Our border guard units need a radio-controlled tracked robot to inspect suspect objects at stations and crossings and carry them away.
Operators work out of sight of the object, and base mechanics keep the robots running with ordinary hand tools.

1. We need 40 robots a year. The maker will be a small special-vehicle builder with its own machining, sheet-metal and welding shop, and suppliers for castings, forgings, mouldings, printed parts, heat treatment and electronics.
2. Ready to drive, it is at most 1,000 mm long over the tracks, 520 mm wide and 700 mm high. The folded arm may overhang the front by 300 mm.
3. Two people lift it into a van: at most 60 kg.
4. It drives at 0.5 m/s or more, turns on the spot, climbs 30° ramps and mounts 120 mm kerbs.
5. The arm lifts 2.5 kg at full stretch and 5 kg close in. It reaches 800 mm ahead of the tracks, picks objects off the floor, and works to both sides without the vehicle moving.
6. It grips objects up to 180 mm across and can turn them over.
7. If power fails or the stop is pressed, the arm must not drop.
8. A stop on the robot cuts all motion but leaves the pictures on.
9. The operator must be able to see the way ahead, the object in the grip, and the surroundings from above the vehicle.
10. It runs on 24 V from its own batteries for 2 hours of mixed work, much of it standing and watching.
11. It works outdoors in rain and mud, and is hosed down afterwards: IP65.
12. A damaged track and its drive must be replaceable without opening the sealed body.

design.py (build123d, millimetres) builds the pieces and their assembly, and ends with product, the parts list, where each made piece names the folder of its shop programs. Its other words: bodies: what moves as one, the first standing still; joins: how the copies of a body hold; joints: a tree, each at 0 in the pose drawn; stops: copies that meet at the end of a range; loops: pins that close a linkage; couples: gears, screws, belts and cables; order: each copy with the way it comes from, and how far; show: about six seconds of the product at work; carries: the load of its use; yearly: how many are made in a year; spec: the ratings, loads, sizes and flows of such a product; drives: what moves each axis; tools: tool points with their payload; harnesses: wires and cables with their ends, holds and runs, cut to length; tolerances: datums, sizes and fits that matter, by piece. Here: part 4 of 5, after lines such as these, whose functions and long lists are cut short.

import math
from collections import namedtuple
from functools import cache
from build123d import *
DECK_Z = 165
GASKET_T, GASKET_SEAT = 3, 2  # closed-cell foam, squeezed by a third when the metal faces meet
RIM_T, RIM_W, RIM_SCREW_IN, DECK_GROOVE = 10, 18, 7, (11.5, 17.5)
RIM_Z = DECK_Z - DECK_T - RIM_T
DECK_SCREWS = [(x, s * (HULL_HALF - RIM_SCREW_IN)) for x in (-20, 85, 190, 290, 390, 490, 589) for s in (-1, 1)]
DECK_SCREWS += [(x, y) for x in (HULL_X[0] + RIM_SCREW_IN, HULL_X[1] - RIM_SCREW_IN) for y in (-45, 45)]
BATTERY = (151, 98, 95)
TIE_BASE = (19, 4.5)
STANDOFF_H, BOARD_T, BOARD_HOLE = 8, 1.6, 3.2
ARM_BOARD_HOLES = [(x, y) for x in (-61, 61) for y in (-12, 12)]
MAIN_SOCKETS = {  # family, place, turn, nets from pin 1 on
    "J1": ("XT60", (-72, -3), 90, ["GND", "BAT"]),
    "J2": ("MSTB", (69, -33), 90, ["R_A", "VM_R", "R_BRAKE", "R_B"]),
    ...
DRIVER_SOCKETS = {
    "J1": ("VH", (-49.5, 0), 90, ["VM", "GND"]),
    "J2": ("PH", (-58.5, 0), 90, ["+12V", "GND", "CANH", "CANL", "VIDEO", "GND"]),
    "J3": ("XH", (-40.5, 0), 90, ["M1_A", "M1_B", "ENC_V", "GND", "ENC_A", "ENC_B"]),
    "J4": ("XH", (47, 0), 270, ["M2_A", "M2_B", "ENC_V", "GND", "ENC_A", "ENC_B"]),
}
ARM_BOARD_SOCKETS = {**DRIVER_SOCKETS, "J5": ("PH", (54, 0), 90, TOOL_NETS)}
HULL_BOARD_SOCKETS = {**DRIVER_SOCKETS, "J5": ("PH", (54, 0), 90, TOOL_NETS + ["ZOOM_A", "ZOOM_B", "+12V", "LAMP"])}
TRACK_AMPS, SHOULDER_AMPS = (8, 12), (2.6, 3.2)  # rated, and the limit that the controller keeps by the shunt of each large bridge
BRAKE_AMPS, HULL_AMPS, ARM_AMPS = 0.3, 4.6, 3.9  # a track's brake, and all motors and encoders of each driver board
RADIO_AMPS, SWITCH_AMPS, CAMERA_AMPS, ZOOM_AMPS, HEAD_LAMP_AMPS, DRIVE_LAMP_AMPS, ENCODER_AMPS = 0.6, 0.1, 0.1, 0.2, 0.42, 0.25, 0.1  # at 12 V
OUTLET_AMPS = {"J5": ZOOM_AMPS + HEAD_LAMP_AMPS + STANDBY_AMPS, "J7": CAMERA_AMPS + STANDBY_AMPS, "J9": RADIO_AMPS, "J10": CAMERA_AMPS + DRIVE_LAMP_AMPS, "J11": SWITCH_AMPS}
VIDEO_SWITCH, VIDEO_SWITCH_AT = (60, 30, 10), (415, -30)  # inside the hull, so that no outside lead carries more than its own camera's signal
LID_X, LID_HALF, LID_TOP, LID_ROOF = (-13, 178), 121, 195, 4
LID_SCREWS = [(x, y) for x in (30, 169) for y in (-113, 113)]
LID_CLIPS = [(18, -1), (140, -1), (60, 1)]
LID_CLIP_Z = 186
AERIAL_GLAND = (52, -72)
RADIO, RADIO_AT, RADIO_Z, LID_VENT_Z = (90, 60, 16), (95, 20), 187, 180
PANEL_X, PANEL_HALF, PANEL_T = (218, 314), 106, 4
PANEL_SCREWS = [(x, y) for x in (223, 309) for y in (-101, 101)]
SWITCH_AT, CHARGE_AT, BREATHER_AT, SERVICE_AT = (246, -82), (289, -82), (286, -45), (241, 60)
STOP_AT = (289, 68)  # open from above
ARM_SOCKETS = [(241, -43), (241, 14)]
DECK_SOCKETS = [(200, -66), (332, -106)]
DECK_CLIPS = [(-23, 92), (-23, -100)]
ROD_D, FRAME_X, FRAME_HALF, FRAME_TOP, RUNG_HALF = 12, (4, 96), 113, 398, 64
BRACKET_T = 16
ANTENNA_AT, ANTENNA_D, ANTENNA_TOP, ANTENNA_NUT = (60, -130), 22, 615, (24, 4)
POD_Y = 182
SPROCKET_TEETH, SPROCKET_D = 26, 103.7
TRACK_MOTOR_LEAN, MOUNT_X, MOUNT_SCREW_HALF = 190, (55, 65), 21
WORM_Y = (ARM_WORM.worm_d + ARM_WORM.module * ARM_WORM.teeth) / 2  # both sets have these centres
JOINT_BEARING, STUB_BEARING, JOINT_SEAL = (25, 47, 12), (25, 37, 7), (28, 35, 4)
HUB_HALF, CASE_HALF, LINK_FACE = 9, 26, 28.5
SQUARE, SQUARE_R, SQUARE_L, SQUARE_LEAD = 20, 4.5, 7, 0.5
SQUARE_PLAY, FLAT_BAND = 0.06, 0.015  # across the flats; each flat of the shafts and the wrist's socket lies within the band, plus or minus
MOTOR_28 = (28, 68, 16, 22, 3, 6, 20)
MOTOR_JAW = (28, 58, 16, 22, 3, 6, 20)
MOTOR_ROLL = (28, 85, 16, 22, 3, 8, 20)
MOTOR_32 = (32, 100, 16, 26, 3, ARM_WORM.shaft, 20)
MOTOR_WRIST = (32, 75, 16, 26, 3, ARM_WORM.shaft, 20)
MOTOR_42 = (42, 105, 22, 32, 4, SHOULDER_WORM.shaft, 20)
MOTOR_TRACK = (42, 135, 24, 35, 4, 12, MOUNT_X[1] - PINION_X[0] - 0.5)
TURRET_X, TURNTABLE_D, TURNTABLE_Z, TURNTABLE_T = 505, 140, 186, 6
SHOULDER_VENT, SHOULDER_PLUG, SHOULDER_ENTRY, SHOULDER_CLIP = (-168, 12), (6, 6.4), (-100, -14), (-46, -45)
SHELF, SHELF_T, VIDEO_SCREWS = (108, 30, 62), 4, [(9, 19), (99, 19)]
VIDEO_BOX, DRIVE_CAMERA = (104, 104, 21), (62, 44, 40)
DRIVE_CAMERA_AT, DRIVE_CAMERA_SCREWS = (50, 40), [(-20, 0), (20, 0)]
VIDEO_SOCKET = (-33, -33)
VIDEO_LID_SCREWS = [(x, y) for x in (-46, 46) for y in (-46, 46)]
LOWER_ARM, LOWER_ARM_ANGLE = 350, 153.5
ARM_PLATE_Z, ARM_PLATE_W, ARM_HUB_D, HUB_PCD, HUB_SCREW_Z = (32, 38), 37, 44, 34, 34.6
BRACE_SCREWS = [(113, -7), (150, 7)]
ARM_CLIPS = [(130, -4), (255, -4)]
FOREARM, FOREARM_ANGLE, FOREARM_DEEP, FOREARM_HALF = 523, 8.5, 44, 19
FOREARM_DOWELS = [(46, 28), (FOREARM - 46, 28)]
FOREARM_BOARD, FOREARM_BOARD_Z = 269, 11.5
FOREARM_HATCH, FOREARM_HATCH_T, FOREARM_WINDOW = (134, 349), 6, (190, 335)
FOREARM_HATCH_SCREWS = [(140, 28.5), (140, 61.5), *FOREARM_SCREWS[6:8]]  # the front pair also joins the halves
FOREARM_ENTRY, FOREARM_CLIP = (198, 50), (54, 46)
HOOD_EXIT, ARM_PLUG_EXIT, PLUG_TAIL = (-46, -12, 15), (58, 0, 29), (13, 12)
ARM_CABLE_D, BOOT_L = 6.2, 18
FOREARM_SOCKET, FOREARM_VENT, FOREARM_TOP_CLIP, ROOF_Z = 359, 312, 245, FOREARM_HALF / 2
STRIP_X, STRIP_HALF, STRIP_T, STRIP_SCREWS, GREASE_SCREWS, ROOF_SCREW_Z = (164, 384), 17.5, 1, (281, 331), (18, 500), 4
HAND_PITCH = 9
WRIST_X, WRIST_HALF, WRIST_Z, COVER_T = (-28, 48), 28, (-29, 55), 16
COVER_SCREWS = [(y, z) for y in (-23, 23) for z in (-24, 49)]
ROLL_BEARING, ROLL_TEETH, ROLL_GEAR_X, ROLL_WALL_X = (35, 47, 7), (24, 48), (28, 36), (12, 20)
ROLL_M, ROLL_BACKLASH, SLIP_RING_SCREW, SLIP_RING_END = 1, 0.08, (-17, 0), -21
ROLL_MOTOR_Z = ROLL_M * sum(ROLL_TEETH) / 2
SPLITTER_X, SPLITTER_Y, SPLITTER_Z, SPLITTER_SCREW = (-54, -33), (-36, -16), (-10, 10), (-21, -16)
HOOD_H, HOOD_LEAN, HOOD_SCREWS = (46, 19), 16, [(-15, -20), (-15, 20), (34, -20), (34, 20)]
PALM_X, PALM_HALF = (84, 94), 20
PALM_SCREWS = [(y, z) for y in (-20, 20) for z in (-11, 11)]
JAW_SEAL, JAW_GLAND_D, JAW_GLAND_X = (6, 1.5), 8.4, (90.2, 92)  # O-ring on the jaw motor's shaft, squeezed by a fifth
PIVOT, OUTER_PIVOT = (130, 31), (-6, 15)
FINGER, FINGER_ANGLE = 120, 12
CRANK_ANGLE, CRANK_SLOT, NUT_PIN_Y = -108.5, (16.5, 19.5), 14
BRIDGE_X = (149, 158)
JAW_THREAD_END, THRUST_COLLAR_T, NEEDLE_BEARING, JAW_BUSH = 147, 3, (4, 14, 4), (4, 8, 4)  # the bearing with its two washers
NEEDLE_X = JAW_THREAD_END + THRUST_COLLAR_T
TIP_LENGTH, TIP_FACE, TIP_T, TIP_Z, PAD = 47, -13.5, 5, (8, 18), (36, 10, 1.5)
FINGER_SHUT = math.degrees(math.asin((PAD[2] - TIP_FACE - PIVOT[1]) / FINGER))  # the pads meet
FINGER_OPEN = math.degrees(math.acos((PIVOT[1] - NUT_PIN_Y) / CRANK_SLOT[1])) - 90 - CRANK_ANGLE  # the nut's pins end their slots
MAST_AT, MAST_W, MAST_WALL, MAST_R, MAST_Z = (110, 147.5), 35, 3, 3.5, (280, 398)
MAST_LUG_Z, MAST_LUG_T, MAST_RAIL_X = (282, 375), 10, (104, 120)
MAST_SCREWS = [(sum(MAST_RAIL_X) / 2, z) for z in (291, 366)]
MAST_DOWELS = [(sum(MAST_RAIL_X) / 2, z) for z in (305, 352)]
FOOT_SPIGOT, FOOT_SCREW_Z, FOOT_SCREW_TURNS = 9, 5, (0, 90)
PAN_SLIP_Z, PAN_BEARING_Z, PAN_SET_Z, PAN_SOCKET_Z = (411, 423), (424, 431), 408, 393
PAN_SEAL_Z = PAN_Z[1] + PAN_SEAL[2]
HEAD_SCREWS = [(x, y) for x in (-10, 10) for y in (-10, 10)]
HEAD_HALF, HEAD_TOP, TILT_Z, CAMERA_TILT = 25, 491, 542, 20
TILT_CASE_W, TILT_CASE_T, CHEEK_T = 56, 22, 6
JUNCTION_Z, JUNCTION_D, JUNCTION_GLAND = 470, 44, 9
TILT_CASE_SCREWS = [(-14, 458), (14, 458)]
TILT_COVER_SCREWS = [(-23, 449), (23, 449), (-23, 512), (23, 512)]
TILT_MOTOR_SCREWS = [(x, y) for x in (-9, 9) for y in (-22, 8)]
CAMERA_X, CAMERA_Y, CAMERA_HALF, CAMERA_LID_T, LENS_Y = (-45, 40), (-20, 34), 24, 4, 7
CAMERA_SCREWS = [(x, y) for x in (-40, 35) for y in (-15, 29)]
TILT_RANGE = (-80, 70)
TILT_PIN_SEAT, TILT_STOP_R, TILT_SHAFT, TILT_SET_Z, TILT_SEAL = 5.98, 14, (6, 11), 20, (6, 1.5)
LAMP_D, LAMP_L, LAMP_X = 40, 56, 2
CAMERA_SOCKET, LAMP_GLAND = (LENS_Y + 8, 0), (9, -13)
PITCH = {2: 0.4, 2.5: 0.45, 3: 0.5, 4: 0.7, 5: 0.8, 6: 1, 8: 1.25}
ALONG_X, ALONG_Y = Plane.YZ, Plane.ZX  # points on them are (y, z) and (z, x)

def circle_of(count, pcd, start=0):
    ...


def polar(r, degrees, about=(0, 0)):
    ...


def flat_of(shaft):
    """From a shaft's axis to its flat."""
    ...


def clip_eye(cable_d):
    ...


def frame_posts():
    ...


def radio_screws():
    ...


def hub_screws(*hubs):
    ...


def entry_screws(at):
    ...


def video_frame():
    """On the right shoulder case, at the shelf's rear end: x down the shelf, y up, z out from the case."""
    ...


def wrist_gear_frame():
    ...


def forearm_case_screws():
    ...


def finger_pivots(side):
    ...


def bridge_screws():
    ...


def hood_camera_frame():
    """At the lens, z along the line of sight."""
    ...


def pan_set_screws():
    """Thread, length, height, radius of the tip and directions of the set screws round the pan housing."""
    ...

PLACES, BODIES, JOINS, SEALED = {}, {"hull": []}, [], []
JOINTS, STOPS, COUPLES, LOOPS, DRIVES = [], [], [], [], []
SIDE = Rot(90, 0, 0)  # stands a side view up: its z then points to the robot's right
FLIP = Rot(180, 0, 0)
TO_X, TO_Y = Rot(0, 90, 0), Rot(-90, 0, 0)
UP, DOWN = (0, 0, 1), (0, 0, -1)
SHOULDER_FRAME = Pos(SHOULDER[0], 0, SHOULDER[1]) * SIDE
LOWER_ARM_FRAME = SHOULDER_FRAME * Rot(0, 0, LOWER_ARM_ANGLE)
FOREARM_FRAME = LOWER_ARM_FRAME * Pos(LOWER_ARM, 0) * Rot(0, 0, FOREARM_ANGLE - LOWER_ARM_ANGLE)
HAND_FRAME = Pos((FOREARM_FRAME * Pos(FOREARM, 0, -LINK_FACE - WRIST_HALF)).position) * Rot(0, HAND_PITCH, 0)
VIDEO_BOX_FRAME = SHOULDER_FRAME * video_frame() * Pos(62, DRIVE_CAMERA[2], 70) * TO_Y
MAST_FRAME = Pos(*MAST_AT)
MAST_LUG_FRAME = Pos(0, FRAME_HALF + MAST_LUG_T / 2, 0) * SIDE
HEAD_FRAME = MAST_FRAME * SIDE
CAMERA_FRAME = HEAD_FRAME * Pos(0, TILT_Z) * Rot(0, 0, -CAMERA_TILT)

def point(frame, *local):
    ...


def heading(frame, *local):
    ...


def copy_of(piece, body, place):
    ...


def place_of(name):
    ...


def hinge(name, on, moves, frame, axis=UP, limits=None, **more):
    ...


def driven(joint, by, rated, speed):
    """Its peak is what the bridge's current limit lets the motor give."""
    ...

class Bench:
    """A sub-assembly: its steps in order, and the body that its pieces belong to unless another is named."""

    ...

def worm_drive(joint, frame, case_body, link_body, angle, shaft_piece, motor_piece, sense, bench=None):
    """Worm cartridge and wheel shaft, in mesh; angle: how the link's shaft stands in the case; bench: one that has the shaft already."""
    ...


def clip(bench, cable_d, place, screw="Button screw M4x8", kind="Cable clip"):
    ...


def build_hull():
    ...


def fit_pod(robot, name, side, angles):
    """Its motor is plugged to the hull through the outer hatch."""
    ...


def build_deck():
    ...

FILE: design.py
def build_gripper():
    frame, hand = HAND_FRAME, Bench("gripper", "hand")
    axial = frame * ALONG_X.location
    face = axial * Pos(0, 0, PALM_X[0] + 4)
    palm = hand.put("Palm", frame)
    hand.put("Jaw seal", axial * Pos(0, 0, sum(JAW_GLAND_X) / 2), way=DOWN)
    by = hand.unit(DOWN, ("Jaw motor", "hand", face), ("Jaw motor shaft", "jaw screw", face))
    hand.screws("Cap screw M3x12", axial, circle_of(4, MOTOR_JAW[3], 45), PALM_X[1])
    hand.put("Thrust washer", axial * Pos(0, 0, PALM_X[1]))
    screw = hand.put("Jaw screw", axial, body="jaw screw")
    hand.screws("Set screw M4x5", axial * ALONG_X.location, [(0, PALM_X[1] + 9)], flat_of(6) + 5, body="jaw screw")
    nut_frame = frame * Pos(nut_x(FINGER_ANGLE), 0)
    fingers = Bench("inner links", "jaw nut")
    nut = fingers.put("Jaw nut", nut_frame)
    sides = (("left", frame), ("right", frame * FLIP))
    for name, half in sides:
        fingers.put("Inner finger link", half * Pos(*PIVOT) * Rot(0, 0, FINGER_ANGLE), way=(0.2, 1, 0), body=f"{name} inner link")
    fingers.put("Dowel pin 4x30", *[nut_frame * Pos(0, s * NUT_PIN_Y, -15) for s in (-1, 1)], press=nut)
    hand.take(fingers, heading(frame, 1, 0, 0))
    hand.put("Thrust collar", axial * Pos(0, 0, JAW_THREAD_END), body="jaw screw")
    hand.unit(UP, *[(f"Needle bearing {part}", body, axial * Pos(0, 0, NEEDLE_X)) for part, body in (("cage", "hand"), ("washer", "jaw screw"))])
    bridge = Bench("bridge", "hand")
    bridge.put("Jaw bush", axial * Pos(0, 0, BRIDGE_X[1] - JAW_BUSH[2]), press=bridge.put("Palm bridge", frame))
    hand.take(bridge, heading(frame, 1, 0, 0))
    for name, half in sides:
        hand.screws("Countersunk screw M3x12", half, bridge_screws(), PALM_HALF)
        inner, outer = (half * Pos(*p) * Rot(0, 0, FINGER_ANGLE) for p in finger_pivots(1))
        end = inner * Pos(FINGER, 0) * Rot(0, 0, -FINGER_ANGLE)
        hand.put("Outer finger link", outer, way=(0, 1, 0), body=f"{name} outer link")
        hand.put("Dowel pin 4x40", *[pivot * Pos(0, 0, -20) for pivot in (inner, outer)], press=palm)
        tip = hand.put("Finger tip", end, way=(1, 0, 0), body=f"{name} tip")
        hand.put("Dowel pin 4x30", *[pivot * Pos(FINGER, 0, -15) for pivot in (inner, outer)], body=f"{name} tip", press=tip)
        hand.put("Grip pad", *[end * Pos(TIP_LENGTH - PAD[0] / 2, TIP_FACE, s * sum(TIP_Z) / 2) * SIDE for s in (-1, 1)], way=(1, 0, 0), body=f"{name} tip", glue=tip)
        hinge(f"{name} inner link", "hand", f"{name} inner link", inner)
        hinge(f"{name} outer link", "hand", f"{name} outer link", outer)
        hinge(f"{name} tip", f"{name} inner link", f"{name} tip", end)
        LOOPS.append({"between": [f"{name} tip", f"{name} outer link"], "at": point(outer, FINGER, 0), "axis": heading(half, *UP)})
        LOOPS.append({"between": [f"{name} inner link", "jaw nut"], "type": "slot", "at": point(half, nut_x(FINGER_ANGLE), NUT_PIN_Y), "axis": heading(half, *UP),
                      "along": heading(inner, *polar(1, CRANK_ANGLE))})
    neck = Bench("spindle", "hand")
    spindle = neck.put("Roll spindle", axial)
    JOINS.append([neck.unit(DOWN, ("Roll slip ring", "wrist", axial), ("Roll slip ring rotor", "hand", axial))[1], spindle, "glue"])
    hand.take(neck, heading(axial, *DOWN))
    hand.screws("Cap screw M3x12", axial, PALM_SCREWS, PALM_X[0] - 5, True)
    cover = Bench("wrist cover", "wrist")
    lid = cover.put("Wrist cover", axial * Pos(0, 0, WRIST_X[1]))
    cover.bearing("Roll bearing", axial * Pos(0, 0, WRIST_X[1]), "wrist", "hand", spindle, DOWN)
    cover.put("Roll seal", axial * Pos(0, 0, WRIST_X[1] + COVER_T - 7), press=lid)
    hand.take(cover, heading(axial, *DOWN))
    hand.put("Roll gear", axial, way=DOWN)
    hand.screws("Set screw M4x5", axial * ALONG_X.location, [(0, 42)], ROLL_BEARING[0] / 2 - 0.5 + 5)
    JOINTS.append({"name": "jaws", "type": "slide", "on": "hand", "moves": "jaw nut", "at": point(nut_frame), "axis": heading(frame, 1, 0, 0),
                   "range": [round(nut_x(a) - nut_x(FINGER_ANGLE), 2) for a in (FINGER_SHUT, FINGER_OPEN)]})
    hinge("jaw screw", "hand", "jaw screw", face)
    COUPLES.append({"follows": "jaw screw", "drive": "jaws", "ratio": -360 / PITCH[8], "between": [screw, nut]})
    driven("jaws", by, 2300, 1.25)
    return hand


def nut_x(finger_angle):
    return PIVOT[0] + (PIVOT[1] - NUT_PIN_Y) * math.tan(math.radians(finger_angle + CRANK_ANGLE + 90))


def build_forearm():
    frame, arm = FOREARM_FRAME, Bench("forearm", "forearm")
    wrist_gears, axial = frame * wrist_gear_frame(), HAND_FRAME * ALONG_X.location
    elbow = worm_drive("elbow", frame, "forearm", "lower arm", LOWER_ARM_ANGLE - FOREARM_ANGLE, "Joint shaft", "Arm motor", -1)
    wrist = worm_drive("wrist", wrist_gears, "forearm", "wrist", FOREARM_ANGLE + HAND_PITCH, "Wrist shaft", "Wrist motor", -1)
    left = arm.put("Left forearm case", frame)
    arm.put("Dowel pin 3x10", *[frame * Pos(x, y, -5) for x, y in FOREARM_DOWELS])
    ridge = frame * Pos(0, WORM_Y + FOREARM_DEEP / 2) * TO_Y
    roof = ridge * Pos(0, ROOF_Z, STRIP_T)
    arm.put("Forearm strip", ridge)
    arm.screws("Button screw M3x5", ridge, [(x, ROOF_SCREW_Z) for x in STRIP_SCREWS], STRIP_T)
    arm.screws("Cap screw M3x6", ridge, [(x, ROOF_SCREW_Z) for x in GREASE_SCREWS])  # shut the worms' grease holes
    arm.put("M12 socket", roof * Pos(FOREARM_SOCKET, 0))
    arm.take(elbow, heading(frame, *UP))
    arm.take(wrist, heading(frame, *UP))
    right = arm.put("Right forearm case", frame)
    arm.screws("Cap screw M3x20", frame, forearm_case_screws(), -13.5, True)
    board = frame * Pos(FOREARM_BOARD, WORM_Y, FOREARM_BOARD_Z) * FLIP
    arm.steps.append({"put": [copy_of("Arm driver board", "forearm", board)], "path": [heading(frame, -4, 0, -1), heading(frame, 0, 0, -60)]})
    arm.screws("Cap screw M3x6", board, ARM_BOARD_HOLES, BOARD_T)
    hatch, outside = Bench("forearm hatch", "forearm"), -FOREARM_HALF - FOREARM_HATCH_T
    arm.put("Forearm gasket", frame * Pos(0, 0, -FOREARM_HALF - GASKET_T), way=DOWN)
    hatch.put("Forearm hatch", frame * Pos(0, 0, -FOREARM_HALF))
    hatch.put("Bulkhead connector", frame * Pos(*FOREARM_ENTRY, outside) * FLIP)
    hatch.screws("Cap screw M3x6", frame, entry_screws(FOREARM_ENTRY), outside - 3, True)
    arm.take(hatch, heading(frame, *DOWN))
    arm.screws("Countersunk screw M3x10", frame, FOREARM_HATCH_SCREWS[:2], outside, True)
    arm.screws("Countersunk screw M3x30", frame, FOREARM_HATCH_SCREWS[2:], outside, True)
    arm.put("Vent plug", roof * Pos(FOREARM_VENT, 0))
    clip(arm, 6, roof * Pos(FOREARM_TOP_CLIP, 0))
    for half, end in ((right, frame), (left, frame * FLIP), (left, wrist_gears)):
        arm.put("Joint seal", end * Pos(0, 0, CASE_HALF - JOINT_SEAL[2]), press=half)
    arm.put("Wrist hub ring", wrist_gears, body="wrist")

    housing, motor = Bench("wrist housing", "wrist"), axial * Pos(0, ROLL_MOTOR_Z)
    spun = motor * Rot(0, 0, 90 + 180 / ROLL_TEETH[0])
    box = housing.put("Wrist housing", HAND_FRAME)
    JOINS.append([housing.bearing("Roll bearing", axial * Pos(0, 0, ROLL_WALL_X[1] - ROLL_BEARING[2]), "wrist", "hand", None), box, "press"])
    by = housing.unit(DOWN, ("Roll motor", "wrist", motor * Pos(0, 0, ROLL_WALL_X[0])), ("Roll motor shaft", "roll rotor", spun * Pos(0, 0, ROLL_WALL_X[0])))
    housing.screws("Cap screw M3x14", motor, circle_of(4, MOTOR_ROLL[3], 45), ROLL_WALL_X[1])
    pinion = housing.put("Roll pinion", spun, body="roll rotor")
    housing.screws("Set screw M4x5", spun * ALONG_X.location, [(0, ROLL_GEAR_X[0] - 3.5)], flat_of(MOTOR_ROLL[5]) + 5, body="roll rotor")
    arm.take(housing, (0, 1, 0))
    arm.body = "wrist"
    arm.screws("Cap screw M6x16", HAND_FRAME * TO_Y, z=-16)
    arm.put("Hole plug", HAND_FRAME * TO_Y * Pos(0, 0, WRIST_HALF), press=box)
    arm.take(build_gripper(), heading(axial, *UP))
    arm.screws("Cap screw M3x16", axial, COVER_SCREWS, WRIST_X[1] + 9)
    arm.screws("Set screw M4x8", HAND_FRAME, [SLIP_RING_SCREW], -15.97, True)
    arm.put("Lead gland", axial * Pos(0, 0, WRIST_X[0]) * FLIP, travel=30)
    arm.put("Lead splitter", HAND_FRAME, way=(-1, 0, 0), travel=60)
    arm.screws("Button screw M4x12", axial, [SPLITTER_SCREW], SPLITTER_X[1], True)
    top, hood = HAND_FRAME * Pos(0, 0, WRIST_Z[1]), Bench("gripper camera", "wrist")
    hood.put("Gripper camera", top * hood_camera_frame(), glue=hood.put("Camera hood", top))
    arm.take(hood, heading(top, *UP))
    arm.screws("Cap screw M3x12", top, HOOD_SCREWS, 6)
    arm.put("Yellow M12 plug", roof * Pos(FOREARM_SOCKET, 0, 3), body="forearm")
    hinge("roll rotor", "wrist", "roll rotor", motor)
    COUPLES.append({"follows": "roll rotor", "drive": "gripper roll", "ratio": -ROLL_TEETH[1] / ROLL_TEETH[0], "between": [pinion, "Roll gear-1"]})
    driven("gripper roll", by, 4.8, 60)
    return arm


def fit_arm(robot):
    frame, ends = LOWER_ARM_FRAME, [(0, 0), (LOWER_ARM, 0)]
    robot.body = "lower arm"
    robot.put("Hub ring", frame, frame * FLIP)
    arm = build_forearm()
    arm.body = "lower arm"
    arm.put("Hub ring", *[frame * Pos(*ends[1]) * side for side in (Pos(), FLIP)])
    arm.put("Left arm plate", frame, way=DOWN)
    arm.screws("Black button screw M6x12", frame, ends[1:], -ARM_PLATE_Z[1], True)
    arm.put("Arm brace", frame)
    arm.screws("Button screw M6x16", frame, BRACE_SCREWS, -ARM_PLATE_Z[1], True)
    robot.take(arm, (0, 1, 0))
    robot.screws("Black button screw M6x12", frame, ends[:1], -ARM_PLATE_Z[1], True)
    robot.put("Right arm plate", frame)
    robot.screws("Black button screw M6x12", frame, ends, ARM_PLATE_Z[1])
    robot.screws("Button screw M6x16", frame, BRACE_SCREWS, ARM_PLATE_Z[1])
    for side in (-1, 1):
        robot.screws("Cap screw M3x8", frame, hub_screws(*ends), side * HUB_SCREW_Z, side < 0)
    for at in ARM_CLIPS:
        clip(robot, 12, frame * Pos(*at, -ARM_PLATE_Z[1]) * FLIP, "Button screw M4x6")
    robot.body = "forearm"
    clip(robot, 12, FOREARM_FRAME * Pos(*FOREARM_CLIP, -FOREARM_HALF) * Rot(0, 180, 0), "Button screw M4x6")
    robot.body = "turret"
    clip(robot, 12, SHOULDER_FRAME * Pos(*SHOULDER_CLIP, -CASE_HALF) * Rot(0, 180, 0))


def fit_drive_camera(robot):
    shelf, box = SHOULDER_FRAME * video_frame(), VIDEO_BOX_FRAME
    unit, camera = Bench("drive camera", "turret"), shelf * Pos(DRIVE_CAMERA_AT[0], 0, DRIVE_CAMERA_AT[1]) * TO_Y
    unit.put("Drive camera", camera)
    unit.put("Video box", box)
    unit.screws("Cap screw M4x10", camera, DRIVE_CAMERA_SCREWS, DRIVE_CAMERA[2] + 4)
    unit.put("M12 socket", box * Pos(*VIDEO_SOCKET) * FLIP)
    lid, top = Bench("drive lamp", "turret"), box * Pos(0, 0, VIDEO_BOX[2])
    lid.put("Video box lid", top)
    lid.put("Drive lamp", top * Pos(12, 0, 3))
    lid.put("Lamp visor", top * Pos(12, 0, 17))
    lid.screws("Countersunk screw M3x20", top, [(12, -16), (12, 16)], 20)
    unit.take(lid, heading(box, *UP))
    unit.screws("Countersunk screw M3x8", top, VIDEO_LID_SCREWS, 3)
    unit.put("Camera bracket", shelf, way=(0, -1, 0))
    unit.screws("Button screw M4x10", camera, DRIVE_CAMERA_SCREWS, -SHELF_T, True)
    robot.take(unit, (0, -1, 0.5))
    robot.screws("Button screw M5x12", shelf, VIDEO_SCREWS, SHELF_T, body="turret")
    robot.put("M12 plug", box * Pos(*VIDEO_SOCKET) * FLIP * Pos(0, 0, 3) * Rot(0, 0, 180), body="turret", travel=15)


def build_camera_head():
    frame, camera = CAMERA_FRAME, Bench("zoom camera", "camera")
    case = camera.put("Camera case", frame)
    camera.put("Camera window", frame * Pos(CAMERA_X[1] - 2, LENS_Y, -2) * TO_X, glue=case)
    socket = frame * Plane((CAMERA_X[0], *CAMERA_SOCKET), x_dir=(0, -0.3, 1), z_dir=(-1, 0, 0)).location
    camera.put("M12 socket", socket)
    camera.put("Head lamp", frame * Pos(LAMP_X, CAMERA_Y[1]) * TO_Y)
    camera.put("Lead gland", frame * Pos(CAMERA_X[0], *LAMP_GLAND) * Rot(0, -90, 0))
    inside = Bench("camera module", "camera")
    lid = inside.put("Camera lid", frame * Pos(0, 0, -CAMERA_HALF))
    inside.put("Dowel pin 6x12", frame * Pos(0, 0, CAMERA_LID_T - CAMERA_HALF) * FLIP, press=lid)
    stop = inside.put("Dowel pin 4x10", frame * Pos(0, -TILT_STOP_R, CAMERA_LID_T - CAMERA_HALF) * FLIP, press=lid)
    STOPS.extend({"joint": "camera tilt", "at": angle, "between": [stop, "Head cheek-1"]} for angle in TILT_RANGE)
    inside.put("Zoom camera", frame)
    inside.screws("Countersunk screw M3x8", frame, [(-14, LENS_Y), (14, LENS_Y)], -CAMERA_HALF, True)
    camera.take(inside, heading(frame, *DOWN))
    camera.screws("Countersunk screw M3x10", frame, CAMERA_SCREWS, -CAMERA_HALF, True)

    tilt, wall = Bench("tilt drive", "head"), HEAD_FRAME * Pos(0, TILT_Z, HEAD_HALF)
    spun = frame * Pos(0, 0, HEAD_HALF + 3) * Rot(0, 0, -90) * FLIP
    tilt.put("Tilt case", HEAD_FRAME * Pos(0, 0, HEAD_HALF))
    tilt.put("Tilt seal", wall * Pos(0, 0, 2))
    by = tilt.unit(DOWN, ("Tilt motor", "head", wall * Pos(0, 0, 3) * Rot(0, 180, 0)), ("Tilt motor shaft", "camera", spun))
    tilt.screws("Countersunk screw M3x8", wall, TILT_MOTOR_SCREWS, 0, True)
    tilt.take(camera, heading(frame, *DOWN))
    tilt.screws("Set screw M3x4", spun * ALONG_X.location, [(0, HEAD_HALF + 3 - TILT_SET_Z)], flat_of(6) + 4, body="camera")
    driven("camera tilt", by, 1, 30)

    head = Bench("camera head", "head")
    head.put("Head base", HEAD_FRAME)
    spindle = head.put("Pan spindle", MAST_FRAME, way=DOWN)
    head.screws("Countersunk screw M4x30", MAST_FRAME, HEAD_SCREWS, PAN_BEARING_Z[0], True)
    head.put("Pan seal", MAST_FRAME * Pos(0, 0, PAN_SEAL_Z) * FLIP, press=spindle)
    head.take(tilt, heading(frame, *UP))
    head.screws("Cap screw M4x10", HEAD_FRAME, TILT_CASE_SCREWS, HEAD_HALF + 3)
    cheek = Bench("cheek", "head")
    cheek.put("Tilt bush", HEAD_FRAME * Pos(0, TILT_Z, -HEAD_HALF), press=cheek.put("Head cheek", HEAD_FRAME * Pos(0, 0, -HEAD_HALF - CHEEK_T)))
    head.take(cheek, heading(frame, *DOWN))
    head.screws("Button screw M4x12", HEAD_FRAME, TILT_CASE_SCREWS, -HEAD_HALF - CHEEK_T, True)
    head.bearing("Pan bearing", MAST_FRAME * Pos(0, 0, PAN_BEARING_Z[0]), "hull", "head", spindle, DOWN)
    _, rotor = head.unit(DOWN, *[(piece, body, MAST_FRAME * Pos(0, 0, PAN_SLIP_Z[0])) for piece, body in (("Pan slip ring", "hull"), ("Pan slip ring rotor", "head"))])
    JOINS.append([rotor, spindle, "glue"])
    head.put("M12 plug", socket * Pos(0, 0, 3), body="camera")
    head.put("Tilt cover", HEAD_FRAME * Pos(0, 0, HEAD_HALF + TILT_CASE_T))
    head.screws("Countersunk screw M3x8", HEAD_FRAME, TILT_COVER_SCREWS, HEAD_HALF + TILT_CASE_T + 3)
    head.put("Head gland", HEAD_FRAME * Pos(-JUNCTION_D / 2, JUNCTION_Z, HEAD_HALF + TILT_CASE_T + JUNCTION_GLAND) * Rot(0, -90, 0))
    return head


def build_mast():
    mast, face = Bench("mast", "hull"), MAST_FRAME * Pos(0, 0, MAST_Z[1])
    mast.put("Pan housing", MAST_FRAME)
    by = mast.unit(DOWN, ("Pan motor", "hull", face * Rot(0, 0, 45)), ("Pan motor shaft", "head", face))
    mast.screws("Cap screw M3x10", face, circle_of(4, MOTOR_28[3]), 4)
    mast.take(build_camera_head(), UP)
    mast.screws("Set screw M3x4", MAST_FRAME * ALONG_X.location, [(0, PAN_SET_Z)], flat_of(6) + 4, body="head")
    tube = Bench("mast tube", "hull")
    rail = tube.put("Mast rail", MAST_LUG_FRAME, weld=tube.put("Mast tube", MAST_FRAME))  # TIG
    tube.put("Dowel pin 6x16", *[MAST_LUG_FRAME * Pos(x, z, -9) for x, z in MAST_DOWELS], press=rail)
    mast.take(tube, DOWN)
    for m, length, z, tip, turns in pan_set_screws():
        for turn in turns:
            mast.screws(f"Set screw M{m}x{length}", MAST_FRAME * Rot(0, 0, turn) * ALONG_X.location, [(0, z)], tip + length)
    mast.put("Mast foot", MAST_FRAME * Pos(0, 0, MAST_Z[0]), way=DOWN)
    for turn in FOOT_SCREW_TURNS:
        mast.screws("Cap screw M3x10", MAST_FRAME * Rot(0, 0, turn) * ALONG_X.location, [(0, MAST_Z[0] + FOOT_SCREW_Z)], MAST_W / 2)
    socket = MAST_FRAME * Pos(0, 0, MAST_Z[0] - 3) * FLIP
    mast.put("M12 socket", socket)
    mast.put("M12 plug", socket * Pos(0, 0, 3) * Rot(0, 0, 25))
    driven("camera pan", by, 1, 48)
    return mast


def build_lid():
    guard = Bench("guard frame", "hull")
    rear = guard.put("Frame rail", Pos(FRAME_X[0], 0, FRAME_TOP))
    rungs = guard.put("Frame rung", *[Pos(sum(FRAME_X) / 2, s * RUNG_HALF, FRAME_TOP) * TO_X for s in (-1, 1)], weld=rear)  # TIG
    front = guard.put("Frame rail", Pos(FRAME_X[1], 0, FRAME_TOP), way=(1, 0, 0), weld=rungs)
    for (x, y), rail in zip(frame_posts(), (rear, rear, front, front)):
        post = guard.put("Frame post", Pos(x, y, LID_TOP) * Rot(0, 0, 180 * (y > 0)), way=DOWN, weld=rail)
    guard.put("Mast lug", MAST_LUG_FRAME, way=(1, 0, 0), weld=post)
    guard.put("Antenna bracket", Pos(0, 0, LID_TOP), way=DOWN)
    lid = Bench("battery lid", "hull")
    lid.put("Battery lid", Pos())
    lid.take(guard, UP)
    lid.screws("Cap screw M6x20", Pos(), frame_posts(), LID_TOP - 8, True)
    lid.put("Radio modem", Pos(*RADIO_AT, RADIO_Z) * FLIP)
    lid.screws("Cap screw M3x6", Pos(), radio_screws(), RADIO_Z - 2, True)
    lid.put("Lid vent", Pos(LID_X[1], 0, LID_VENT_Z) * TO_X)
    lid.put("Aerial gland", Pos(*AERIAL_GLAND, LID_TOP), travel=60)
    lid.put("Antenna nut", Pos(*ANTENNA_AT, LID_TOP + BRACKET_T))
    lid.put("Antenna", Pos(*ANTENNA_AT, LID_TOP + BRACKET_T))
    lid.take(build_mast(), (0, 1, 0))
    lid.screws("Cap screw M6x20", MAST_LUG_FRAME, MAST_SCREWS, MAST_LUG_T)
    for x, side in LID_CLIPS:
        clip(lid, 6, Plane((x, side * LID_HALF, LID_CLIP_Z), x_dir=(side, 0, 0), z_dir=(0, side, 0)).location)
    return lid


def build_robot():
    hinge("turret", "hull", "turret", Pos(TURRET_X, 0, DECK_Z), UP, (-100, 100))
    hinge("shoulder", "turret", "lower arm", SHOULDER_FRAME, DOWN, (-4, 156))
    hinge("elbow", "lower arm", "forearm", FOREARM_FRAME, UP, (-10, 145))
    hinge("wrist", "forearm", "wrist", FOREARM_FRAME * Pos(FOREARM, 0), UP, (-72, 108))
    hinge("gripper roll", "wrist", "hand", HAND_FRAME * Pos(sum(ROLL_GEAR_X) / 2, 0), (1, 0, 0))
    hinge("camera pan", "hull", "head", MAST_FRAME * Pos(0, 0, PAN_BEARING_Z[1]))
    hinge("camera tilt", "head", "camera", CAMERA_FRAME, UP, TILT_RANGE)
    robot = build_hull()
    tooth = 360 / SPROCKET_TEETH
    for name, side, angles in (("right", -1, (82, 52, 18, -5, TRACK_MOTOR_LEAN - 9 * tooth)), ("left", 1, (20, 75, 130, 40, TRACK_MOTOR_LEAN - 14 * tooth))):
        fit_pod(robot, name, side, angles)
    robot.put("Deck gasket", Pos(0, 0, RIM_Z + RIM_T))
    robot.take(build_deck(), UP)
    robot.screws("Countersunk screw M4x14", Pos(), DECK_SCREWS, DECK_Z)
    panel, face = Bench("connector panel", "hull"), Pos(0, 0, DECK_Z + PANEL_T)
    panel.put("Connector panel", Pos(0, 0, DECK_Z))
    for piece, points in (("Main switch", [SWITCH_AT]), ("Stop button", [STOP_AT]), ("Charging socket", [CHARGE_AT]), ("Service socket", [SERVICE_AT]), ("Arm socket", ARM_SOCKETS),
                          ("Breather cap", [BREATHER_AT])):
        panel.put(piece, *[face * Pos(*p) for p in points])
    for piece, points in (("Panel nut M16", [SWITCH_AT, STOP_AT, SERVICE_AT]), ("Panel nut M20", ARM_SOCKETS + [CHARGE_AT, BREATHER_AT])):
        panel.put(piece, *[Pos(x, y, DECK_Z) * FLIP for x, y in points])
    robot.put("Panel gasket", Pos(0, 0, DECK_Z - GASKET_SEAT))
    robot.take(panel, UP)
    robot.screws("Cap screw M3x8", face, PANEL_SCREWS)
    for at in DECK_CLIPS:
        clip(robot, 6, Pos(*at, DECK_Z) * Rot(0, 0, 90), kind="Open cable clip")  # the mast's cable comes away with the lid
    fit_arm(robot)
    fit_drive_camera(robot)
    robot.body = "hull"
    robot.put("Lid gasket", Pos(0, 0, DECK_Z))
    robot.take(build_lid(), UP)
    robot.screws("Cap screw M5x60", Pos(), LID_SCREWS[:1], LID_TOP + BRACKET_T)
    robot.screws("Cap screw M5x45", Pos(), LID_SCREWS[1:2], LID_TOP)
    robot.screws("Thumb screw M5x45", Pos(), LID_SCREWS[2:], LID_TOP)
    plugs = robot.put("Arm plug", *[face * Pos(x, y, 22) for x, y in ARM_SOCKETS], travel=60)
    for connector, tail, way, body in ((plugs[1], ARM_PLUG_EXIT, 90, "hull"), ("Bulkhead connector-2", HOOD_EXIT, -90, "forearm")):
        robot.put("Breakout boot", place_of(connector) * Pos(*tail) * Rot(0, way, 0), body=body, travel=15, glue=connector)
    robot.put("M12 plug", *[Pos(x, y, DECK_Z + 3) * Rot(0, 0, a) for (x, y), a in zip(DECK_SOCKETS, (-90, 60))], travel=60)
    return robot.steps


ORDER = build_robot()

# Every screw but those of the battery lid goes in with a medium thread locker that also seals it. Gears and the jaw screw run in grease.
SEALED += [(f"{a}-1", f"{b}-1") for a, b in (
    ("Slewing bearing outer ring", "Deck"), ("Slewing bearing inner ring", "Turntable"), ("Turret base ring", "Deck"), ("Left shoulder case", "Right shoulder case"),
    ("Left forearm case", "Right forearm case"), ("Wrist cover", "Wrist housing"), ("Roll motor", "Wrist housing"), ("Camera hood", "Wrist housing"),
    ("Video box lid", "Video box"), ("Drive camera", "Video box"), ("Drive lamp", "Video box lid"), ("Head base", "Pan spindle"), ("Tilt case", "Head base"),
    ("Tilt cover", "Tilt case"), ("Camera lid", "Camera case"), ("Mast tube", "Pan housing"), ("Mast foot", "Mast tube"), ("Forearm strip", "Left forearm case"),
    ("Wrist hub ring", "Wrist housing"), ("Head lamp", "Camera case"), ("Jaw motor", "Palm"), ("Roll spindle", "Palm"))]
JOINS += [[*pair, "glue"] for pair in SEALED]


# ---------------------------------------------------------------- Wiring
#
# Rail         Source                                          Volts  Amps  Feeds
# BAT          two batteries, a fuse in their link; J1         24     30    contactors, F1; F2 leads to the charging socket
# VM           K1 and K2 in series; stop button in both coils  24     30    F3 to F6
# VM_HULL      F3, J4                                          24     5     hull driver board
# VM_ARM       F4, J6                                          24     5     arm driver board
# VM_R, VM_L   F5, F6                                          24     10    the bridge and the brake of each track
# +24V         F1 and the main switch                          24     3     the main board's converters, the stop button: 1.4 A
# +12V         its own converter; it never leaves the hull     12     2     radio, video switch, the tracks' gate drivers: 0.8 A
# +12V_HULL    its own converter and F7, J5                    12     1.25  zoom camera, head lamp, the hull driver's standby: 0.87 A
# +12V_ARM     its own converter, J7                           12     1     gripper camera, the arm driver's standby: 0.35 A
# +12V_TURRET  its own converter, J10                          12     1     drive camera and its lamp: 0.35 A
# ENC_V        VM or 12 V of a driver board, and its F1        24     0.5   that board's two encoders
# +3V3         converter on each board                         3.3    1     controllers, CAN, RS-485
#
# Load                           Driver or input       Harnesses
# track motors and brakes        main board J2, J3     Right and Left track feed, Right and Left track
# switch, stop button, sockets   main board J8         Panel
# radio and antenna              main board J9         Radio, Aerial
# drive camera and its lamp      main board J10        Video feed, Video cable, Video box
# video switch                   main board J11        Video switch
# turret motor and encoder       hull driver J3        Turret motor
# shoulder motor and encoder     hull driver J4        Shoulder feed, Shoulder cable, Shoulder motor
# pan, tilt, zoom camera, lamp   hull driver J5        Mast feed, Mast cable, Mast, Head, Zoom camera
# arm driver board               main board J6, J7     Arm feed, Arm cables, Forearm
# elbow and wrist, encoders      arm driver J3, J4     Elbow motor, Wrist motor
# roll, jaws, gripper camera     arm driver J5         Hand feed, Hand, Roll motor, Roll slip ring, Jaw motor, Gripper camera
#
# Every converter is proof against a lasting short, so a crushed camera lead costs only its own branch.
# K1 closes first and charges the bridges through a resistor, then K2. The controller reads VM at each start, and so finds a welded contact.
# At rest, and without VM, a relay on each driver board shorts its two worm motors, which then brake the worms that hold the arm.
# The arm's encoders are absolute, so the drivers keep each joint within its range from the moment of switching on.
# A tilt sensor on the main board lets the controller limit the arm's reach to each side.
# Video runs on 75 ohm coax from each camera to the radio; the braid has a pin of its own in every plug and carries no supply current.
# CAN and the RS-485 pairs ENC and ZOOM are twisted and screened all along; the screens end on the plugs' shells and the motors' cases.
# Each outdoor plug takes one round jacketed cable, or two through a resin-filled boot.
# Roll, jaws and the camera head are steered by sight; their current limits let them stall.

HARNESSES = []
MAIN, HULL_DRIVER, ARM_DRIVER = "Main board-1", "Hull driver board-1", "Arm driver board-1"
COLOURS = ["red", "black", "orange", "blue", "yellow", "brown", "white", "green", "grey", "violet", "pink", "turquoise"]
COAX, PAIR = ("coax 75 ohm", 1.6), ("1x2x0.08 screened cable", 2.2)
SCREENED = {"VIDEO": COAX, "CANH": PAIR, "ZOOM_A": PAIR, "ENC_A": PAIR}  # by the first of their two nets
TWIN_LEAD, CAMERA_LEAD = ("2x0.14 cable", 2.8), ("2x0.08 screened cable with a 75 ohm video core", 3.2)
VIDEO_CABLE = "pair-screened robot cable with a 75 ohm video core"
ACROSS, AHEAD, ASTERN = (0, 1, 0), (1, 0, 0), (-1, 0, 0)


def nets_of(board, ref):
    return {MAIN: MAIN_SOCKETS, HULL_DRIVER: HULL_BOARD_SOCKETS, ARM_DRIVER: ARM_BOARD_SOCKETS}[board][ref][3]


def socket_on(board, ref):
    return {"board": board, "ref": ref, "keyed": "by its label and its length"}


def end_on(copy, by, at, out, row=None, **more):
    """An end on a bought unit, in that unit's own coordinates."""
    frame = place_of(copy)
    return {"on": copy, "by": by, "at": point(frame, *at), "out": heading(frame, *out), **({"row": heading(frame, *row)} if row else {}), **more}


def solder_cups(copy, count, z, pcd):
    return end_on(copy, "solder", (0, 0, z), DOWN, pins={str(k + 1): point(place_of(copy), x, y, z) for k, (x, y) in enumerate(circle_of(count, pcd))})


def m12_plug(plug, socket, family="M12 12"):
    return {**end_on(plug, family, (38, 0, 16), AHEAD), "on": socket, "drawn": plug, "keyed": "by its label and its length"}


def arm_plug(k):
    return {**end_on(f"Arm plug-{k}", "M17 8", ARM_PLUG_EXIT, AHEAD), "on": f"Arm socket-{k}", "drawn": f"Arm plug-{k}", "amps": 7.5, "keyed": "by the turn of its insert"}


def clipped(copy):
    frame = place_of(copy)
    return {"by": copy, "at": point(frame, 0, *clip_eye(int(copy.split()[-1].split("-")[0]))), "along": heading(frame, *AHEAD)}


def tied(copy, d):
    return {"tie": copy, "at": point(place_of(copy), 0, 0, TIE_BASE[1] + d / 2 + 0.1), "along": heading(place_of(copy), *AHEAD)}


def threaded(end):
    """Joined to the rest of its harness after the wires are through their holes."""
    return {**end, "fitted_in_place": True}


def gland_hold(copy):
    return {"by": copy, "at": point(place_of(copy), 0, 0, 4), "along": heading(place_of(copy), *UP)}


def cable(kind, d, nets, amps, first=(1, 1), ends="ab"):
    """amps: of its first two cores."""
    cores = [[net, str(first[0] + k), str(first[1] + k), COLOURS[k], amps if k < 2 else min(amps, 0.5)] for k, net in enumerate(nets)]
    return {"kind": kind, "d": d, "from": ends[0], "to": ends[1], "cores": cores}


def wires(nets, a, b, size, amps=0.1, first=(1, 1)):
    """Pin for pin: a coax or a screened pair where the net asks for one, else a single wire."""
    leads, k = [], 0
    while k < len(nets):
        pins, screened = (first[0] + k, first[1] + k), [kind for start, kind in SCREENED.items() if nets[k].startswith(start)]
        if screened:
            leads.append(cable(*screened[0], nets[k:k + 2], 0.05, pins, (a, b)))
        else:
            leads.append([nets[k], f"{a}.{pins[0]}", f"{b}.{pins[1]}", f"{size} {COLOURS[pins[0] - 1]}", round(amps, 2)])
        k += 2 if screened else 1
    return leads


def motor_wires(ref, amps):
    nets = DRIVER_SOCKETS[ref][3]
    return wires(nets[:2], "a", "b", "AWG22", amps) + wires(nets[2:], "a", "b", "AWG28", ENCODER_AMPS, (3, 3))


def to_driver(ref):
    """The nets of a main board's socket, each with the name that it has on a driver board."""
    return [here if here == there else f"{here}>{there}" for here, there in zip(nets_of(MAIN, ref), DRIVER_SOCKETS["J2"][3])]


def harness(name, after, ends, *runs, leads, **more):
    kinds = {"wires": [lead for lead in leads if isinstance(lead, list)], "cables": [lead for lead in leads if isinstance(lead, dict)]}
    HARNESSES.append({"name": name, "ends": ends, "runs": list(runs), **{key: value for key, value in {"after": after, **kinds}.items() if value}, **more})


def sleeved(*via):
    return {"via": list(via), "cover": "sleeve"}

def wire_hull():
    tab, open_hull, deck = (-52, 30, BATTERY[2] + 4.6), "Deck gasket-1", "@deck"
    poles = {(k, s): end_on(f"Battery-{k}", "spade 6.3", (tab[0], s * tab[1], tab[2]), AHEAD, ACROSS) for k in (1, 2) for s in (-1, 1)}
    amps = 2 * (TRACK_AMPS[0] + BRAKE_AMPS) + HULL_AMPS + ARM_AMPS + 1  # every drive at once, and the logic
    for name, k, s in (("Right", 1, -1), ("Left", 2, 1)):
        harness(f"{name} battery link", open_hull, {"a": poles[k, -s], "b": end_on("Fuse holder-1", "spade 6.3", (-20, 10 * s, 6), ASTERN, ACROSS)},
                ["a", 48, [63, 17 * s, 163], "b"], leads=[["LINK", "a.1", "b.1", "AWG10 silicone blue", amps]])
    harness("Battery", open_hull, {"a": {**socket_on(MAIN, "J1"), "mm2": 5.5}, "minus": poles[1, -1], "plus": poles[2, 1]},
            sleeved("a", 255, [200, -30, 130], [160, -80, 153], "minus"), sleeved("a", 255, [200, 30, 130], [160, 80, 153], "plus"),  # they pass close under the well's edge
            leads=[["GND", "a.1", "minus.1", "AWG10 silicone black", amps], ["BAT", "a.2", "plus.1", "AWG10 silicone red", amps]])
    for k, (name, ref, s) in enumerate((("Right", "J2", -1), ("Left", "J3", 1)), 1):
        nets = nets_of(MAIN, ref)
        feed, track = wires(nets, "a", "b", "1.5 mm2", BRAKE_AMPS), cable("4x1.5 cable", 8, nets, BRAKE_AMPS)
        for motor_lead in feed[::3] + track["cores"][::3]:
            motor_lead[-1] = TRACK_AMPS[0]
        harness(f"{name} track feed", open_hull, {"a": threaded(socket_on(MAIN, ref)), "b": solder_cups(f"Track socket-{k}", 4, -10, 7)},
                sleeved("a", 185, [368, s * 52, 112], [405, s * 92, 85], "tie", 190, [510, s * 94, 68], [546, s * 88, 110], [548, s * 125, 135], "b"), holds={"tie": tied(f"Tie base-{k}", 7.6)}, leads=feed)
        harness(f"{name} track", f"Track plug-{k}", {"a": m12_plug(f"Track plug-{k}", f"Track socket-{k}", "M12 power 4"),
                                                     "b": end_on(f"Track motor-{k}", "lead", (0, -MOTOR_TRACK[0] / 2, 25 - MOTOR_TRACK[1]), (0, -1, 0))},
                ["a", 135, [582, s * (POD_Y + 4), 60], "b"], leads=[track])
    harness("Driver supply", open_hull, {"a": socket_on(MAIN, "J4"), "b": socket_on(HULL_DRIVER, "J1")}, ["a", 100, [380, 22, 108], "b"],
            leads=wires(["VM_HULL>VM", "GND"], "a", "b", "AWG20", HULL_AMPS))
    harness("Driver bus", open_hull, {"a": socket_on(MAIN, "J5"), "b": socket_on(HULL_DRIVER, "J2")}, ["a", 95, [384, 8, 92], "b"],
            leads=wires(to_driver("J5"), "a", "b", "AWG26", OUTLET_AMPS["J5"]))
    harness("Turret motor", open_hull, {"a": socket_on(HULL_DRIVER, "J3"), "b": end_on("Arm motor-1", "lead", (5, 0, -MOTOR_32[1]), DOWN, ACROSS)},
            sleeved("a", 260, [400, 5, 125], [320, 0, 120], [298, -30, 132], "b"), leads=motor_wires("J3", 1.5))
    harness("Mast feed", open_hull, {"a": socket_on(HULL_DRIVER, "J5"), "b": solder_cups("M12 socket-1", 12, -6, 8)},
            sleeved("a", 195, [490, 75, 100], [420, 122, 110], "tie", 290, [290, 105, 108], [215, -30, 112], "b"), holds={"tie": tied("Tie base-3", 5.6)},
            leads=wires(nets_of(HULL_DRIVER, "J5"), "a", "b", "AWG26", 0.6))
    harness("Video feed", deck, {"a": socket_on(MAIN, "J10"), "b": solder_cups("M12 socket-2", 6, -6, 6)}, ["a", 130, [305, -98, 105], "b"],
            leads=wires(nets_of(MAIN, "J10"), "a", "b", "AWG26", DRIVE_LAMP_AMPS))
    harness("Video switch", open_hull, {"a": socket_on(MAIN, "J11"), "b": end_on("Video switch-1", "JST PH 11", (0, VIDEO_SWITCH[1] / 2, 5), ACROSS, AHEAD)},
            sleeved("a", 250, [272, -78, 92], [320, -90, 64], [390, -88, 62], "b"), leads=wires(nets_of(MAIN, "J11"), "a", "b", "AWG26", SWITCH_AMPS))
    harness("Shoulder feed", open_hull, {"a": socket_on(HULL_DRIVER, "J4"), "b": solder_cups("Arm socket-1", 6, -12, 10)},
            sleeved("a", 355, [470, 10, 100], [390, -18, 108], [265, -25, 105], "b"), leads=motor_wires("J4", 2.6))
    harness("Arm feed", deck, {"a": solder_cups("Arm socket-2", 8, -12, 10), "power": socket_on(MAIN, "J6"), "bus": socket_on(MAIN, "J7")},
            ["a", 145, [290, 15, 120], "power"], ["a", 145, [212, 38, 110], "bus"],
            leads=wires(nets_of(MAIN, "J6"), "a", "power", "AWG20", ARM_AMPS) + wires(nets_of(MAIN, "J7"), "a", "bus", "AWG26", OUTLET_AMPS["J7"], (3, 1)))
    parts = {"switch": ("Main switch-1", -28, 1, 2), "stop": ("Stop button-1", -24, 3, 2), "charge": ("Charging socket-1", -12, 5, 2), "service": ("Service socket-1", -12, 7, 3)}
    harness("Panel", deck, {"a": socket_on(MAIN, "J8"), **{key: solder_cups(copy, count, z, 7) for key, (copy, z, _, count) in parts.items()}},
            ["a", 125, [210, -98, 100], "switch"], ["a", 190, [250, -20, 100], [280, 45, 102], "stop"], ["a", 150, [265, -105, 92], "charge"], ["a", 180, [225, 10, 92], "service"],
            leads=[wire for key, (_, _, pin, count) in parts.items() for wire in wires(nets_of(MAIN, "J8")[pin - 1:pin - 1 + count], "a", key, "AWG22", 2, (pin, 1))])
    harness("Radio", "Lid gasket-1", {"a": {**socket_on(MAIN, "J9"), "after": deck}, "b": end_on("Radio modem-1", "JST XH 6", (22, RADIO[1] / 2, 8), ACROSS, AHEAD)},
            sleeved("a", 330, [190, -62, 130], [162, -72, 156], [120, -84, 178], [95, -60, 180], "b"), leads=wires(nets_of(MAIN, "J9"), "a", "b", "AWG26", RADIO_AMPS))  # long enough to lift the lid and unplug it
    harness("Aerial", "Antenna-1", {"a": end_on("Antenna-1", "lead", (0, ANTENNA_D / 2, 20), ACROSS), "b": threaded(end_on("Radio modem-1", "SMA", (-15, RADIO[1] / 2, 8), ACROSS))},
            ["a", 70, "gland", 100, [66, -70, 165], "b"], holds={"gland": gland_hold("Aerial gland-1")}, leads=[{"kind": "coax RG316D", "d": 3, "from": "a", "to": "b"}])


def wire_arm():
    shoulder, arm, forearm, hand = SHOULDER_FRAME, LOWER_ARM_FRAME, FOREARM_FRAME, HAND_FRAME
    boots = [end_on(f"Breakout boot-{k}", "mould", (0, 0, BOOT_L), UP, ACROSS) for k in (1, 2)]
    harness("Shoulder motor", "@shoulder gears", {"a": threaded(solder_cups("Bulkhead connector-1", 6, 0, 6)),
                                                  "b": end_on("Shoulder motor-1", "lead", (MOTOR_42[0] / 2, 0, 12 - MOTOR_42[1]), AHEAD, ACROSS)},
            ["a", 98, point(shoulder, -108, -14, 0), point(shoulder, -145, -10, 3), "b"], leads=motor_wires("J4", 2.6))
    harness("Shoulder cable", None, {"a": arm_plug(1), "b": end_on("Bulkhead connector-1", "mould", HOOD_EXIT, ASTERN)},
            ["a", 510, [345, -52, 222], [380, -32, 260], [352, 8, 288], [318, 42, 278], [352, 62, 256], "b"],
            leads=[cable("3x2x0.34 pair-screened robot cable", 5.6, nets_of(HULL_DRIVER, "J4"), SHOULDER_AMPS[0])])
    harness("Arm cables", None, {"a": {**arm_plug(2), "drawn": boots[0]["on"], "at": boots[0]["at"]}, "b": boots[1]},
            ["a", 430, [362, 24, 215], [375, 90, 195], [430, 130, 190], [490, 55, 198], "turret", 380, point(shoulder, 25, -25, -48), point(shoulder, 5, 22, -50), "low", 130, "high",
             392, point(arm, LOWER_ARM + 10, 22, -47), point(forearm, -84, 22, -38), point(forearm, -30, 70, -28), "forearm", 84, "b"],
            holds={key: clipped(f"Cable clip 12-{k}") for k, key in enumerate(("low", "high", "forearm", "turret"), 1)},
            leads=[cable("2x0.75 robot cable", ARM_CABLE_D, nets_of(MAIN, "J6"), ARM_AMPS),
                   cable(f"2x2x0.25 {VIDEO_CABLE}", ARM_CABLE_D, nets_of(MAIN, "J7"), OUTLET_AMPS["J7"], (3, 3))])
    laid, hatch_off = "@wrist gears", "Forearm gasket-1"
    plugs = {ref: {**socket_on(ARM_DRIVER, ref), "after": hatch_off} for ref in ("J3", "J4", "J5")}
    harness("Forearm", hatch_off, {"a": threaded(solder_cups("Bulkhead connector-2", 8, 0, 6)), "power": socket_on(ARM_DRIVER, "J1"), "bus": socket_on(ARM_DRIVER, "J2")},
            ["a", 85, point(forearm, 190, 54, 4), point(forearm, 202, 57, 2), point(forearm, 212, 55, -15), "power"], ["a", 75, point(forearm, 192, 40, 4), point(forearm, 203, 34, -12), "bus"],
            leads=wires(["VM_ARM>VM", "GND"], "a", "power", "AWG22 silicone", ARM_AMPS) + wires(to_driver("J7"), "a", "bus", "AWG28", OUTLET_AMPS["J7"], (3, 1)))
    harness("Elbow motor", laid, {"a": plugs["J3"], "b": end_on("Arm motor-2", "lead", (5, 0, -MOTOR_32[1]), DOWN, ACROSS)},
            ["a", 75, point(forearm, 215, 32, -10), "b"], leads=motor_wires("J3", 1.5))
    harness("Wrist motor", laid, {"a": plugs["J4"], "b": end_on("Wrist motor-1", "lead", (0, -7, -MOTOR_WRIST[1]), DOWN, AHEAD)},
            ["a", 79, point(forearm, 330, 40, -12), "b"], leads=motor_wires("J4", 0.9))
    tool = nets_of(ARM_DRIVER, "J5")
    harness("Hand feed", laid, {"a": plugs["J5"], "b": solder_cups("M12 socket-3", 8, -6, 6)}, ["a", 50, point(forearm, 342, 45, -6), "b"],
            leads=wires(tool, "a", "b", "AWG28", 0.9))
    fitted, rear, (inner, outer), (low, top) = "Yellow M12 plug-1", SPLITTER_X[0], SPLITTER_Y, SPLITTER_Z
    ports = [end_on("Lead splitter-1", "mould", (rear + 10, inner + 3.5, low), DOWN)]
    ports += [threaded(end_on("Lead splitter-1", "solder", at, out))  # potted when all three are in
              for at, out in (((rear + 4, inner + 7, top), UP), ((rear, inner + 10, 0), ASTERN), ((rear + 13, outer - 4, top), UP))]
    loop = [point(forearm, *polar(r, angle, (FOREARM, 0)), -FOREARM_HALF - 5) for r, angle in ((78, 95), (64, 40), (55, -15), (50, -70), (47, -125), (45, -170))]
    harness("Hand", fitted, {"a": m12_plug("Yellow M12 plug-1", "M12 socket-3"), "b": ports[0]}, ["a", 405, *loop, "b"],  # it winds round the wrist's axis, beside the forearm
            leads=[cable(f"3x2x0.14 {VIDEO_CABLE}", 4.8, tool, 0.9)])
    harness("Roll motor", fitted, {"a": ports[1], "b": end_on("Roll motor-1", "lead", (-MOTOR_ROLL[0] / 2, 0, 12 - MOTOR_ROLL[1]), ASTERN, ACROSS)},
            ["a", 36, "b"], leads=[cable(*TWIN_LEAD, tool[:2], 0.5)])
    harness("Roll slip ring", fitted, {"a": ports[2], "b": end_on("Roll slip ring-1", "lead", (0, 0, SLIP_RING_END), DOWN, AHEAD)},
            ["a", 72, point(hand, -72, -13, 0), "gland", 11, "b"], holds={"gland": gland_hold("Lead gland-1")}, leads=[cable(*TWIN_LEAD, tool[2:4], 0.9)])
    harness("Gripper camera", fitted, {"a": ports[3], "b": end_on("Gripper camera-1", "lead", (0, 0, -45), DOWN, ACROSS)},
            ["a", 118, point(hand, -46, -12, 72), "b"], leads=[cable(*CAMERA_LEAD, tool[4:], CAMERA_AMPS)])
    harness("Jaw motor", "@spindle", {"a": end_on("Roll slip ring rotor-1", "lead", (0, 0, 16), UP, AHEAD), "b": end_on("Jaw motor-1", "solder", (8, 0, -MOTOR_JAW[1]), DOWN, ACROSS)},
            ["a", 115, *[point(hand, 19 + k, *polar(11, 150 + 90 * k)) for k in range(6)], "b"],  # soldered outside the spindle, then coiled into it
            leads=wires(tool[2:4], "a", "b", "AWG28 PTFE", 0.9))


def wire_cameras():
    video, mast, box = nets_of(MAIN, "J10"), nets_of(HULL_DRIVER, "J5"), VIDEO_BOX_FRAME
    harness("Video cable", None, {"a": m12_plug("M12 plug-5", "M12 socket-2"), "b": m12_plug("M12 plug-1", "M12 socket-4")},
            ["a", 390, [375, -30, 200], [340, -25, 255], [325, -85, 250], [385, -128, 245], "b"], leads=[cable(f"2x2x0.14 {VIDEO_CABLE}", 5, video, DRIVE_LAMP_AMPS)])
    harness("Video box", "M12 socket-4", {"a": threaded(solder_cups("M12 socket-4", 6, -6, 6)), "eye": end_on("Drive camera-1", "lead", (0, 0, DRIVE_CAMERA[2] + 5), UP, AHEAD),
                                          "lamp": end_on("Drive lamp-1", "solder", (-18, 8, 0), DOWN, AHEAD)},
            ["a", 95, point(box, -12, -8, 17), "eye"], ["a", 100, point(box, -40, 10, 12), point(box, -20, 18, 9), "lamp"],
            leads=wires(video[:4], "a", "eye", "AWG28", CAMERA_AMPS) + wires(video[4:], "a", "lamp", "AWG28", DRIVE_LAMP_AMPS, (5, 1)))
    harness("Mast cable", None, {"a": m12_plug("M12 plug-4", "M12 socket-1"), "b": m12_plug("M12 plug-3", "M12 socket-6")},
            ["a", 78, [185, -128, 182], "lid3", 130, "lid2", 175, [-30, -112, 181], [-48, -72, 145], "loop", 112, [-36, -140, 138], "deck2",
             195, "deck1", 120, [-14, 130, 178], "lid4", 205, [150, 128, 192], [178, 118, 228], "b"],
            holds={**{f"lid{k}": clipped(f"Cable clip 6-{k}") for k in (2, 3, 4)}, **{f"deck{k}": clipped(f"Open cable clip 6-{k}") for k in (1, 2)},
                   "loop": tied("Tie base-4", 5.8)},
            leads=[cable(f"5x2x0.14 {VIDEO_CABLE}", 5.8, mast, 0.5)])
    harness("Mast", "@camera head", {"a": threaded(solder_cups("M12 socket-6", 12, -6, 8)), "pan": end_on("Pan motor-1", "solder", (0, 0, -MOTOR_28[1]), DOWN, AHEAD),
                                     "ring": end_on("Pan slip ring-1", "lead", (*polar(17.5, 45), 0), DOWN, (-1, 1, 0))},
            ["a", 95, point(MAST_FRAME, 6, -2, 298), point(MAST_FRAME, -9, -9, 305), point(MAST_FRAME, -9, 8, 312), "pan"],
            ["a", 178, *[point(MAST_FRAME, *at) for at in ((-9, 6, 296), (-6, -9, 300), (8, -2, 308), (11.8, 11.8, 325), (11.8, 11.8, 395))], "ring"],
            leads=wires(mast[:2], "a", "pan", "AWG28 PTFE", 0.2) + wires(mast[2:], "a", "ring", "AWG28 PTFE", 0.6, (3, 1)))
    head, camera, outside = HEAD_FRAME, CAMERA_FRAME, HEAD_HALF + TILT_CASE_T + JUNCTION_GLAND
    harness("Head", "M12 plug-2", {"ring": end_on("Pan slip ring rotor-1", "lead", (0, -12, PAN_SLIP_Z[1] - PAN_SLIP_Z[0]), UP, AHEAD),
                                   "tilt": threaded(end_on("Tilt motor-1", "solder", (0, -55, -9), (0, -1, 0), AHEAD)),
                                   "a": {"body": "head", "by": "strip", "at": point(head, -4, JUNCTION_Z, outside), "along": list(ASTERN)},
                                   "b": threaded(m12_plug("M12 plug-2", "M12 socket-5"))},
            ["ring", 56, point(head, 0, 462, 13), "fork", 21, "tilt"], ["fork", 41, point(head, 5, JUNCTION_Z, 46), "a"],
            ["a", 22, "wall", 250, point(head, -66, 472, 62), point(head, -86, 510, 82), point(camera, -68, -8, 72), "b"],
            holds={"fork": {"at": point(head, 0, JUNCTION_Z, 26), "along": [0, -1, 0]},
                   "wall": {**gland_hold("Head gland-1"), "after": "Head gland-1"}},
            leads=wires(mast[2:4], "ring", "tilt", "AWG28 PTFE", 0.2) + wires(mast[4:], "ring", "a", "AWG28 PTFE", 0.6, (3, 1))
            + [cable(f"3x2x0.14 {VIDEO_CABLE}", 5, mast[4:], 0.6)])
    harness("Zoom camera", "Lead gland-2", {"a": threaded(solder_cups("M12 socket-5", 8, -6, 6)), "b": end_on("Zoom camera-1", "JST GH 6", (-26.5, LENS_Y - 1, -14), (0, -1, 0), UP),
                                            "cores": {"body": "camera", "by": "strip", "at": point(camera, CAMERA_X[0] + 8, *LAMP_GLAND), "along": heading(camera, *ASTERN)},
                                            "lamp": threaded(end_on("Head lamp-1", "solder", (-LAMP_L / 2 - 8, 0, LAMP_D / 2 + 3), ASTERN))},
            ["a", 66, point(camera, -28, 8, 9), point(camera, -30, -6, 10), point(camera, -29, -14, -3), "b"],
            ["a", 28, "cores"], ["cores", 12, "gland", 125, point(camera, -78, 34, -12), "lamp"], holds={"gland": gland_hold("Lead gland-2")},
            leads=wires(mast[4:10], "a", "b", "AWG28", ZOOM_AMPS) + wires(mast[10:], "a", "cores", "AWG28", HEAD_LAMP_AMPS, (7, 1))
            + [cable(*TWIN_LEAD, mast[10:], HEAD_LAMP_AMPS, ends=("cores", "lamp"))])


wire_hull()
wire_arm()
wire_cameras()


# ---------------------------------------------------------------- Close sizes

def square_flats(heights, across, on=Plane.XY):
    """The flats of each drive square, which one finish pass cuts."""
    return {"features": [{"at": point(on.location, *polar(across / 2, angle), z), "place": FLAT_BAND} for z in heights for angle in range(0, 360, 90)]}


SQUARE_Z = LINK_FACE + SQUARE_L / 2
TOLERANCES = {
    "Joint shaft": square_flats((-SQUARE_Z, SQUARE_Z), SQUARE - SQUARE_PLAY),
    "Wrist shaft": square_flats([SQUARE_Z], SQUARE - SQUARE_PLAY),
    "Wrist housing": square_flats([SQUARE_L / 2 - WRIST_HALF], SQUARE, ALONG_Y),
}


# ---------------------------------------------------------------- Parts list

ALLOY, SHEET, HARD_ALLOY, STAINLESS, BRONZE = "aluminium 6061-T6", "aluminium 5052-H32", "aluminium 7075-T6", "stainless steel 303", "phosphor bronze"
GREY, BLACK, ANODISED = "#3c3e41 paint", "#232427 paint", "#232427 anodised"
